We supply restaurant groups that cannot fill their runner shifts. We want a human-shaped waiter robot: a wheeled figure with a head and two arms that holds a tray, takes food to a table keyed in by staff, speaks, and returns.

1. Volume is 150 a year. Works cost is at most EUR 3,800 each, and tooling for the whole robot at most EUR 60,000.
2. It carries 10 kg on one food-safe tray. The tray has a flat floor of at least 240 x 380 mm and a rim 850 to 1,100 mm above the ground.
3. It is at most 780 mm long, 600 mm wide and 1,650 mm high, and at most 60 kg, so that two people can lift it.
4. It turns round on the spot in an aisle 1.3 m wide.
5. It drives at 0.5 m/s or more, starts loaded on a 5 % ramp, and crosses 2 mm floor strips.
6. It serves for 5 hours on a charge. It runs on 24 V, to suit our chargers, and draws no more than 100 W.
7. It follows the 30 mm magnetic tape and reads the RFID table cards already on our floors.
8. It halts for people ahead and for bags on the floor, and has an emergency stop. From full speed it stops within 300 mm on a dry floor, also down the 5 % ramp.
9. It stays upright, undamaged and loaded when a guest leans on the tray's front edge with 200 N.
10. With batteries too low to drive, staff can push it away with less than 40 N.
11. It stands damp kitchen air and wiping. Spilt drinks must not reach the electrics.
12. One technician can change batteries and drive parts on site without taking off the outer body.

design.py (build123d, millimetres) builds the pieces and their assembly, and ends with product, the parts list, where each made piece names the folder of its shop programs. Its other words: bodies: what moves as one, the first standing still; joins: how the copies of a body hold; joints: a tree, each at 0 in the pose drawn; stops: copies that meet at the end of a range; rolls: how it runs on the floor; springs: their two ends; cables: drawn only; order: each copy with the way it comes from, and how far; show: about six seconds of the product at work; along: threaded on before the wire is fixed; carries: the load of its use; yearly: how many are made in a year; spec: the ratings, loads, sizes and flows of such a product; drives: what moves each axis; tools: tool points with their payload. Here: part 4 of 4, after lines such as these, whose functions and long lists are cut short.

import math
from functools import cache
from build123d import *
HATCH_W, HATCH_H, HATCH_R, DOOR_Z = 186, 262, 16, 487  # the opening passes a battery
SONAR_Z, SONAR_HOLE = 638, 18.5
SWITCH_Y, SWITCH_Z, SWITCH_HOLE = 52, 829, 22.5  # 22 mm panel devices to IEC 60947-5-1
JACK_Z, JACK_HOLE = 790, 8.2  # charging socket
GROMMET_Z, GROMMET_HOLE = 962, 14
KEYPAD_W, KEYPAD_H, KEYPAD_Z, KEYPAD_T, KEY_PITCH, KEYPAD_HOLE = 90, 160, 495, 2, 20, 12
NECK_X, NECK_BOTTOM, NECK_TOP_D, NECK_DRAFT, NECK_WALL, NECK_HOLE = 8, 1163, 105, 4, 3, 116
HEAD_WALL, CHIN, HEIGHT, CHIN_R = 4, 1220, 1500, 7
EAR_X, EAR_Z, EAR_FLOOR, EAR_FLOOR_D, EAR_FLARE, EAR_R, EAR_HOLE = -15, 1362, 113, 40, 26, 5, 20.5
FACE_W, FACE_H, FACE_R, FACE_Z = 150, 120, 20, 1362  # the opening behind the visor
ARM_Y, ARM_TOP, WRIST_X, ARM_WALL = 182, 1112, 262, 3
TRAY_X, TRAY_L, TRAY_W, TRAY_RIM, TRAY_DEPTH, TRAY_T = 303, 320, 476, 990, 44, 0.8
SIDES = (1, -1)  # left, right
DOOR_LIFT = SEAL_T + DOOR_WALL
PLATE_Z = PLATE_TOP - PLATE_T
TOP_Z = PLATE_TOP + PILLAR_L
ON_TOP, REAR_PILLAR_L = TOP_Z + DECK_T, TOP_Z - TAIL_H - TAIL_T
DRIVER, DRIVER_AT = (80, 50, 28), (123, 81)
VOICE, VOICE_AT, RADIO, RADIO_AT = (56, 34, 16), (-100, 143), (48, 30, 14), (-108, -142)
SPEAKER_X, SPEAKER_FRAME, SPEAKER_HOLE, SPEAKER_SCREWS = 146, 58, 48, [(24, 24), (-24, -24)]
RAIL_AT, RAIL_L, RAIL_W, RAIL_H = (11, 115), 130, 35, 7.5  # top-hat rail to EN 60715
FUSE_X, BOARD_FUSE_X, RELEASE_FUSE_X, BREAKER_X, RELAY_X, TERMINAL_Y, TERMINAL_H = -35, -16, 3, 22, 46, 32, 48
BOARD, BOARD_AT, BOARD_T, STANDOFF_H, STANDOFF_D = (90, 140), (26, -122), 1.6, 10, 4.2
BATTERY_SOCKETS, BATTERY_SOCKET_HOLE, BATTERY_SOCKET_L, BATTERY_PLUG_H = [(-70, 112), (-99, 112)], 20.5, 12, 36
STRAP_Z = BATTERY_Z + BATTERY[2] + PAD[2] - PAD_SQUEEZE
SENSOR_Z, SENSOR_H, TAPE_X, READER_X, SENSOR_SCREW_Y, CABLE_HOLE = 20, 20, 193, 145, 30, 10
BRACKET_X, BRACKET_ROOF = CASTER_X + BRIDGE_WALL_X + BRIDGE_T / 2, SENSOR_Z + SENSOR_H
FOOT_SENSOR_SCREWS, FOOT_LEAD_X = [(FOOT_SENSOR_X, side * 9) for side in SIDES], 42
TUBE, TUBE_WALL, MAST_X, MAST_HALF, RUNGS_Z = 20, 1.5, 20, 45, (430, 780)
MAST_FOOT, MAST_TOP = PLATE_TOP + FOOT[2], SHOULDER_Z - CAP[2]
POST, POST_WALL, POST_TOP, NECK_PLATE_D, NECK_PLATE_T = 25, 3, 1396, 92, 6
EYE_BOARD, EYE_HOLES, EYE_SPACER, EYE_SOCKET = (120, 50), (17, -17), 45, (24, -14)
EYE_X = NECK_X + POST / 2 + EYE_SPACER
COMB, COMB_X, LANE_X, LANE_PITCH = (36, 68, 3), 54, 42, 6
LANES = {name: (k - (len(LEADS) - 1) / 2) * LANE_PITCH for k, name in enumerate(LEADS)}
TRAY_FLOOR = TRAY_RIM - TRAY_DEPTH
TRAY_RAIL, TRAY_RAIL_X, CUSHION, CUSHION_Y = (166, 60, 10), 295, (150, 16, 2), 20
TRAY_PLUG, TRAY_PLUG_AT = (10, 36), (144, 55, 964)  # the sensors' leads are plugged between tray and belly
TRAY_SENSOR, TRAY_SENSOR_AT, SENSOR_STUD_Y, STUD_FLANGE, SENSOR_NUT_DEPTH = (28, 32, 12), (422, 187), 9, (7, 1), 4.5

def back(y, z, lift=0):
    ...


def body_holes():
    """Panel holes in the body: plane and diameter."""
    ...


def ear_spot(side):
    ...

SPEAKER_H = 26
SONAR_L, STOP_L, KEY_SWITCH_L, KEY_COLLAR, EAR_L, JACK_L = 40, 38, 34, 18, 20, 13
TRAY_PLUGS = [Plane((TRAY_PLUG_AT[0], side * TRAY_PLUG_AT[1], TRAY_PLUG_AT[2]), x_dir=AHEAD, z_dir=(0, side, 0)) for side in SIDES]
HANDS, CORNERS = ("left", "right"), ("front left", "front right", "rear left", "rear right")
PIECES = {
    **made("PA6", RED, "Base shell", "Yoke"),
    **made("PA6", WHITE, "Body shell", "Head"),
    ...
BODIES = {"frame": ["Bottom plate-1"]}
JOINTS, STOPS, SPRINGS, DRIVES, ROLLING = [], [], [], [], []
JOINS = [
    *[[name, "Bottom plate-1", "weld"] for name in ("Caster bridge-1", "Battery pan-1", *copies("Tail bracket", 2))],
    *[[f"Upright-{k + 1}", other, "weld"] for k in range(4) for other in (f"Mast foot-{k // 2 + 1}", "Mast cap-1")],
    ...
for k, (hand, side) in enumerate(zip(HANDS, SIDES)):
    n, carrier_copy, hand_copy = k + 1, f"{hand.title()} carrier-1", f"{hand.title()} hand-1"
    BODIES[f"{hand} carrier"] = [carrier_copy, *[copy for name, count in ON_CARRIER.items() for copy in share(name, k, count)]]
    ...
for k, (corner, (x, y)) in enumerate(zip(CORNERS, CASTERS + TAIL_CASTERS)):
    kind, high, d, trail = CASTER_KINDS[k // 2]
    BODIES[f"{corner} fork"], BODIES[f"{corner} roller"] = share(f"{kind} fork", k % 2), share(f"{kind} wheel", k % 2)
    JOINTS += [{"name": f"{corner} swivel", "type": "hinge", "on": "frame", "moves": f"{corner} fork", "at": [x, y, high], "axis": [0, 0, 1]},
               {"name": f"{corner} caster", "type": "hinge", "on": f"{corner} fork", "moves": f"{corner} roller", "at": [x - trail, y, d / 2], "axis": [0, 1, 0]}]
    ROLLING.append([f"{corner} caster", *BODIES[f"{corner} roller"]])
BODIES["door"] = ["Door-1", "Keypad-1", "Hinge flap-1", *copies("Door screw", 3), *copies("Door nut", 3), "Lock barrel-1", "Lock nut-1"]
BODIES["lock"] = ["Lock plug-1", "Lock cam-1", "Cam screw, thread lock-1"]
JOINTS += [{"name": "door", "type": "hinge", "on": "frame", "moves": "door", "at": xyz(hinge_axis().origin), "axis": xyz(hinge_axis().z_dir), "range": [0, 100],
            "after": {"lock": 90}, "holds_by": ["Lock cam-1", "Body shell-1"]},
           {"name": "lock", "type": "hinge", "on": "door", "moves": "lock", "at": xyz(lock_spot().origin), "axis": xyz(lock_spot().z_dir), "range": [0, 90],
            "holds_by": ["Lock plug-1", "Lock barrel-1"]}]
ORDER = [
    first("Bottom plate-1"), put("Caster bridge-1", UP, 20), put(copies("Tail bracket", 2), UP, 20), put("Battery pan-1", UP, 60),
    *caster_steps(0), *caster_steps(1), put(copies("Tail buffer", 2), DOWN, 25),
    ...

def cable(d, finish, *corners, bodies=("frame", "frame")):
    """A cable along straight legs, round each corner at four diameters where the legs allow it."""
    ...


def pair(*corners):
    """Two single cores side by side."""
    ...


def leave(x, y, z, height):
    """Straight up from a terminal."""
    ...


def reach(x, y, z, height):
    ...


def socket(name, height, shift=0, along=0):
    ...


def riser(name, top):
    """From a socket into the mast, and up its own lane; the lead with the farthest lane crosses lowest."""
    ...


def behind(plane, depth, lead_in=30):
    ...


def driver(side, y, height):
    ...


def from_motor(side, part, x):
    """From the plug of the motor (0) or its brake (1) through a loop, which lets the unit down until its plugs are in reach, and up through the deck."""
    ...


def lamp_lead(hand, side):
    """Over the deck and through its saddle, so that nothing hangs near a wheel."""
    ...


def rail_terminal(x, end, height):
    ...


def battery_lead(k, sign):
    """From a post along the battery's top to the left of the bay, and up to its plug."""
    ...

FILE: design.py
def supply(k, shift, height):
    """Down from a pole of a supply socket."""
    return leave(BATTERY_SOCKETS[k][0], BATTERY_SOCKETS[k][1] + shift, ON_TOP - BATTERY_SOCKET_L, height)


def voice(x, y, height):
    return leave(VOICE_AT[0] + x, VOICE_AT[1] + y, ON_TOP + VOICE[2], height)


def tray_lead(side, name):
    """From the board out of the belly to the plug, and on from there under the tray."""
    belly, z, y = body_holes()["grommet"][0], TRAY_FLOOR - 5, side * (ARM_Y + TRAY_RAIL[1] / 2 + 5)
    inner, outer = (belly.from_local_coords((2 * side, 0, depth)) for depth in (-35, 14))
    rear, plug = TRAY_SENSOR_AT[0] - TRAY_SENSOR[0] / 2, TRAY_PLUGS[side < 0]
    return [cable(3, "black", *riser(name, GROMMET_Z), inner, outer, plug.origin),
            cable(3, "black", *[plug.offset(TRAY_PLUG[1] + more).origin for more in (0, 14)], (TRAY_PLUG_AT[0] + 4, side * 125, z), (190, side * 140, z), (190, y, z),
                  (rear - 27, y, z), (rear - 12, side * (TRAY_SENSOR_AT[1] + 11), z), (rear, side * (TRAY_SENSOR_AT[1] + 11), z))]


def ear_leads():
    """The ears are in series: one pair climbs the mast and parts over the neck post, and a link joins them behind it."""
    x, y, lane, z, over = NECK_X - 4, 4.5, LANES["ears"], 369, POST_TOP + 22
    climb = [*voice(21, 8, z), (BEHIND_MAST, BEHIND_RAIL, z), (BEHIND_MAST, lane, z), (LANE_X, lane, z), (LANE_X, lane, MAST_TOP - 110), (x, y, MAST_TOP - 40), (x, y, over)]
    left, right = (behind(ear_spot(side), EAR_L, 38) for side in SIDES)
    cores = [pair(*climb, (EAR_X, lead_in.Y, over), lead_in, tag)[k] for k, (lead_in, tag) in enumerate((left, right))]
    link = [*left[::-1], Vector(EAR_X - 25, 0, EAR_Z), *right]
    return [*cores, cable(1.6, "blue", *[point - Vector(5, 0, 0) for point in link])]


UNDER_DECK, OVER_BATTERY, OVER_DECK, OVER_RAIL = TOP_Z - 28, STRAP_Z + 26, ON_TOP + 50, ON_TOP + TERMINAL_H + 32
BEHIND_MAST, BESIDE_MAST, BEHIND_RAIL = MAST_X - MAST_HALF - 22, MAST_HALF + 18, RAIL_AT[1] - 10
OVER_HATCH = DOOR_Z + HATCH_H / 2 - 18  # the keypad's lead crosses the hatch at its top, clear of the batteries' way
HOLES = {name: plane for name, (plane, _) in body_holes().items()}
EYE_PLUG = (EYE_X + BOARD_T, EYE_SOCKET[0], FACE_Z + EYE_SOCKET[1])
UNDER_EYES = EYE_PLUG[2] - 36  # the eyes' lead passes under their board to its socket, which faces the visor
# Rails: 24 V from two 12 V 22 Ah batteries, which their sockets put in series, behind the 15 A fuse. A 3 A fuse guards the main board and its thin leads;
# its converter gives 5 V 1 A, behind the key switch. A 1 A fuse of its own feeds the release button.
# Both battery leads and both sockets are wired alike, plus on the inboard pole; the blue link joins the front socket's minus to the rear one's plus.
# Drives, 5 A peak each: fuse, 10 A breaker, relay contact, drivers, on 1.5 mm2; each motor's cable carries its phases, Hall sensors and encoder.
# The stop button's first contact feeds the relay's coil (40 mA), the precharge (0.24 A) and both brakes (0.125 A each), and the board has an output
# for each of the three. Its second contact carries the drivers' enable line. So it takes the torque off by two ways and puts the brakes on, 4 N m a wheel.
# At each start the board reads the drivers' side of the contact, and stays halted if that is live (a weld). It then charges the drivers through 100 ohms,
# closes the relay, builds torque and lifts the brakes. At a table only the brakes close; drivers and encoders stay on.
# The relay's lead has three cores: two for the coil, and one of 0.75 mm2 to the drivers' side of the contact, for that reading and the precharge.
# While the release button is held, it opens the stop circuit and lifts both brakes past key, stop button, board fuse and controller, so that the robot
# can be wheeled away with about 25 N. Batteries too flat to drive (21 V) still lift them.
# Inputs of the main board: tape sensor, card reader, sonar, foot sensor and tray sensors (24 V, 0.2 A in all), keypad and radio (5 V). It also switches lamps and eyes.
# The board holds the robot to 0.5 m/s. While it drives ahead, the sonar halts it at 900 and the tray sensors at 630, both 600 ahead of the tray;
# the sonar's cone then reaches down to 240 above the floor. The foot sensor halts it at 750, 600 ahead of the base, where its fan is 700 wide and
# 40 above the floor. In a turn only the sonar's second output counts, set to 350, which is 55 ahead of the tray.
# The board reads each driver's current: over 75 N of thrust for 0.3 s drops the drives and closes the brakes, whether the wheels stall or spin.
# At a floor strip entered in the route it then backs off and retakes the strip once at 0.3 m/s; anywhere else it stays halted and calls staff.
# The voice module (5 V, 0.6 A) drives the speaker and, across it, both ears in series. The charger (2 A) comes in through the board and joins behind both fuses.
CABLES = [
    *[battery_lead(k, sign) for k in range(2) for sign in SIDES],
    cable(3, "red", *supply(0, -5, UNDER_DECK), (-6, BESIDE_MAST, UNDER_DECK), (-6, BESIDE_MAST, OVER_RAIL), *rail_terminal(FUSE_X, -1, OVER_RAIL)[::-1]),
    cable(3, "blue", *supply(0, 5, UNDER_DECK), *supply(1, -5, UNDER_DECK)[::-1]),
    cable(3, "black", *supply(1, 5, UNDER_DECK - 6), (-50, BEHIND_RAIL, UNDER_DECK - 6), (4, BESIDE_MAST, UNDER_DECK - 6), (4, BESIDE_MAST, OVER_DECK - 3),
          *driver(1, -22, OVER_DECK - 3)),
    cable(3, "black", *driver(1, -32, OVER_DECK)[::-1], *driver(-1, -32, OVER_DECK)),
    cable(3, "red", *rail_terminal(FUSE_X - 4, 1, OVER_RAIL + 20), *rail_terminal(BREAKER_X, 1, OVER_RAIL + 20)[::-1]),
    cable(3, "red", *rail_terminal(FUSE_X + 1, 1, OVER_RAIL), *rail_terminal(BOARD_FUSE_X + 5, 1, OVER_RAIL)[::-1]),
    cable(3, "red", *rail_terminal(BOARD_FUSE_X - 2, 1, OVER_RAIL + 10), *rail_terminal(RELEASE_FUSE_X + 4, 1, OVER_RAIL + 10)[::-1]),
    cable(3, "red", *rail_terminal(BREAKER_X - 3, -1, OVER_RAIL), *rail_terminal(RELAY_X - 5, -1, OVER_RAIL)[::-1]),
    cable(3, "red", *rail_terminal(RELAY_X + 5, 1, OVER_RAIL + 8), *driver(1, 2, OVER_RAIL + 8)),
    cable(3, "red", *rail_terminal(RELAY_X - 5, 1, OVER_RAIL + 20), (DRIVER_AT[0] - 10, 50, OVER_RAIL + 20), (DRIVER_AT[0] - 10, -50, OVER_RAIL + 20), *driver(-1, 2, OVER_RAIL + 20)),
    cable(3, "red", *socket("supply", OVER_RAIL + 32, -6), (MAST_X, -BESIDE_MAST - 10, OVER_RAIL + 32), (0, 50, OVER_RAIL + 32), *rail_terminal(BOARD_FUSE_X, -1, OVER_RAIL + 32)[::-1]),
    cable(3, "red", *socket("supply", OVER_RAIL + 38, 2), (MAST_X + 6, -BESIDE_MAST - 6, OVER_RAIL + 38), *rail_terminal(RELEASE_FUSE_X, -1, OVER_RAIL + 38)[::-1]),
    cable(3, "black", *socket("supply", OVER_DECK + 3, -2), *driver(-1, -22, OVER_DECK + 3)),
    *pair(*socket("relay", OVER_RAIL + 24), (MAST_X - 6, -BESIDE_MAST, OVER_RAIL + 24), (MAST_X - 6, 50, OVER_RAIL + 24), *rail_terminal(RELAY_X + 8, -1, OVER_RAIL + 24)[::-1]),
    cable(1.8, "red", *socket("relay", OVER_RAIL + 28, along=3), (MAST_X - 6, -BESIDE_MAST, OVER_RAIL + 28), (MAST_X - 6, 50, OVER_RAIL + 28),
          *rail_terminal(RELAY_X, 1, OVER_RAIL + 28)[::-1]),
    *[cable(6, "black", *from_motor(side, 0, -2.5), *driver(side, 18, OVER_DECK + 12), bodies=(f"{hand} carrier", "frame")) for hand, side in zip(HANDS, SIDES)],
    cable(3.5, "grey", *from_motor(1, 1, 3.5), (126, 105, OVER_DECK + 16), (126, -110, OVER_DECK + 16), *socket("brakes", OVER_DECK + 16, -2)[::-1], bodies=("left carrier", "frame")),
    cable(3.5, "grey", *from_motor(-1, 1, 3.5), (102, -158, OVER_DECK - 6), *socket("brakes", OVER_DECK - 6, 2)[::-1], bodies=("right carrier", "frame")),
    cable(4, "grey", *socket("left driver", OVER_RAIL), (100, -50, OVER_RAIL), *driver(1, -10, OVER_RAIL)),
    cable(4, "grey", *socket("right driver", OVER_RAIL + 6), *driver(-1, -10, OVER_RAIL + 6)),
    *[core for hand, side in zip(HANDS, SIDES) for core in lamp_lead(hand, side)],
    *[cable(4, "black", *socket(name, high), (x, -x, high), (x, -x, low), *reach(sensor_x, 0, BRACKET_ROOF, low))
      for name, sensor_x, x, low, high in (("tape sensor", TAPE_X, -4, 125, OVER_RAIL + 24), ("card reader", READER_X, 6, 110, OVER_RAIL + 16))],
    cable(4, "black", *socket("foot sensor", OVER_DECK - 6), (MAST_X, -20, OVER_DECK - 6), (MAST_X, -20, 120), *reach(FOOT_LEAD_X, 0, PLATE_Z, 70)),
    cable(4, "grey", *socket("voice", OVER_DECK + 12), (BEHIND_MAST, -70, OVER_DECK + 12), (BEHIND_MAST, BEHIND_RAIL, OVER_DECK + 12), *voice(8, -8, OVER_DECK + 12)[::-1]),
    cable(4, "grey", *socket("radio", OVER_DECK - 8), *reach(RADIO_AT[0] + 10, RADIO_AT[1] + 5, ON_TOP + RADIO[2], OVER_DECK - 8)),
    *pair(*voice(20, -8, OVER_RAIL + 14), (BEHIND_MAST, BEHIND_RAIL, OVER_RAIL + 14), (BEHIND_MAST, BESIDE_MAST, OVER_RAIL + 14), (90, BESIDE_MAST, OVER_RAIL + 14), *reach(SPEAKER_X - 12, 0, ON_TOP + SPEAKER_H, OVER_RAIL + 14)),
    cable(4, "black", *riser("sonar", SONAR_Z), *behind(HOLES["sonar"], SONAR_L)),
    cable(4, "grey", *riser("stop button", SWITCH_Z - 17), (-42, -25, SWITCH_Z - 17), *behind(HOLES["stop"], STOP_L, 18)),
    cable(4, "grey", *riser("key switch", SWITCH_Z - 17), (-42, 25, SWITCH_Z - 17), *behind(HOLES["key"], KEY_SWITCH_L, 20)),
    cable(4, "grey", *riser("release button", SWITCH_Z - 17), *behind(HOLES["release"], KEY_SWITCH_L, 20)),
    cable(4, "red", *riser("charger", JACK_Z - 40), (-50, 10, JACK_Z - 40), *behind(HOLES["jack"], JACK_L)),
    cable(3, "grey", *riser("keypad", OVER_HATCH), (MAST_X, -118, OVER_HATCH), (-60, -118, OVER_HATCH - 70), (-105, -112, OVER_HATCH), (-132, -50, OVER_HATCH),
          *behind(back(0, KEYPAD_Z, DOOR_LIFT), 0), bodies=("frame", "door")),
    cable(4, "grey", *riser("eyes", MAST_TOP - 90), (NECK_X + 4, 0, MAST_TOP - 30), (NECK_X + 4, 0, POST_TOP + 25), (EYE_X - 25, EYE_PLUG[1], POST_TOP + 25),
          (EYE_X - 25, EYE_PLUG[1], UNDER_EYES), (EYE_X + 30, EYE_PLUG[1], UNDER_EYES), (EYE_X + 30, *EYE_PLUG[1:]), EYE_PLUG),
    *[part for hand, side in zip(HANDS, SIDES) for part in tray_lead(side, f"{hand} tray sensor")],
    *ear_leads(),
]

product = {
    "name": "Restaurant waiter robot",
    "yearly": 150,
    "pieces": PIECES,
    "bodies": BODIES,
    "joins": JOINS,
    "joints": JOINTS,
    "stops": STOPS,
    "springs": SPRINGS,
    "drives": DRIVES,
    "rolls": {"along": [1, 0, 0], "wheels": ROLLING},
    "tools": [{"on": "Tray-1", "at": [TRAY_X, 0, TRAY_FLOOR + TRAY_T], "payload_kg": 10}],
    "carries": [{"on": ["Tray-1"], "newtons": 100}],
    "cables": CABLES,
    "order": ORDER,
    "show": [{"move": {"roll": 700}, "seconds": 2.5}, {"light": True, "seconds": 1},
             {"move": {"roll": 640, **{f"{corner} swivel": 180 for corner in CORNERS}}, "seconds": 0.8}, {"move": {"roll": 0}, "seconds": 2.2}],
    # With 10 kg on the tray its centre of mass lies 99 behind the front casters and 455 high: it stands on 12 degrees facing downhill and on 16 sideways.
    # Empty it rears at 3.9 m/s2, where the thrust limit allows 1.4. Pushed back on closed brakes it leans 3 degrees, and then skids on its tyres.
    # Only the drive wheels brake, so they skid before it can pitch forward: at a friction of 0.6 it stops from 0.59 m/s in 150 on the level
    "spec": {"grams": 50000, "size": [695, 544, HEIGHT], "volts": 24, "watts": 100, "run_hours": 5},
}
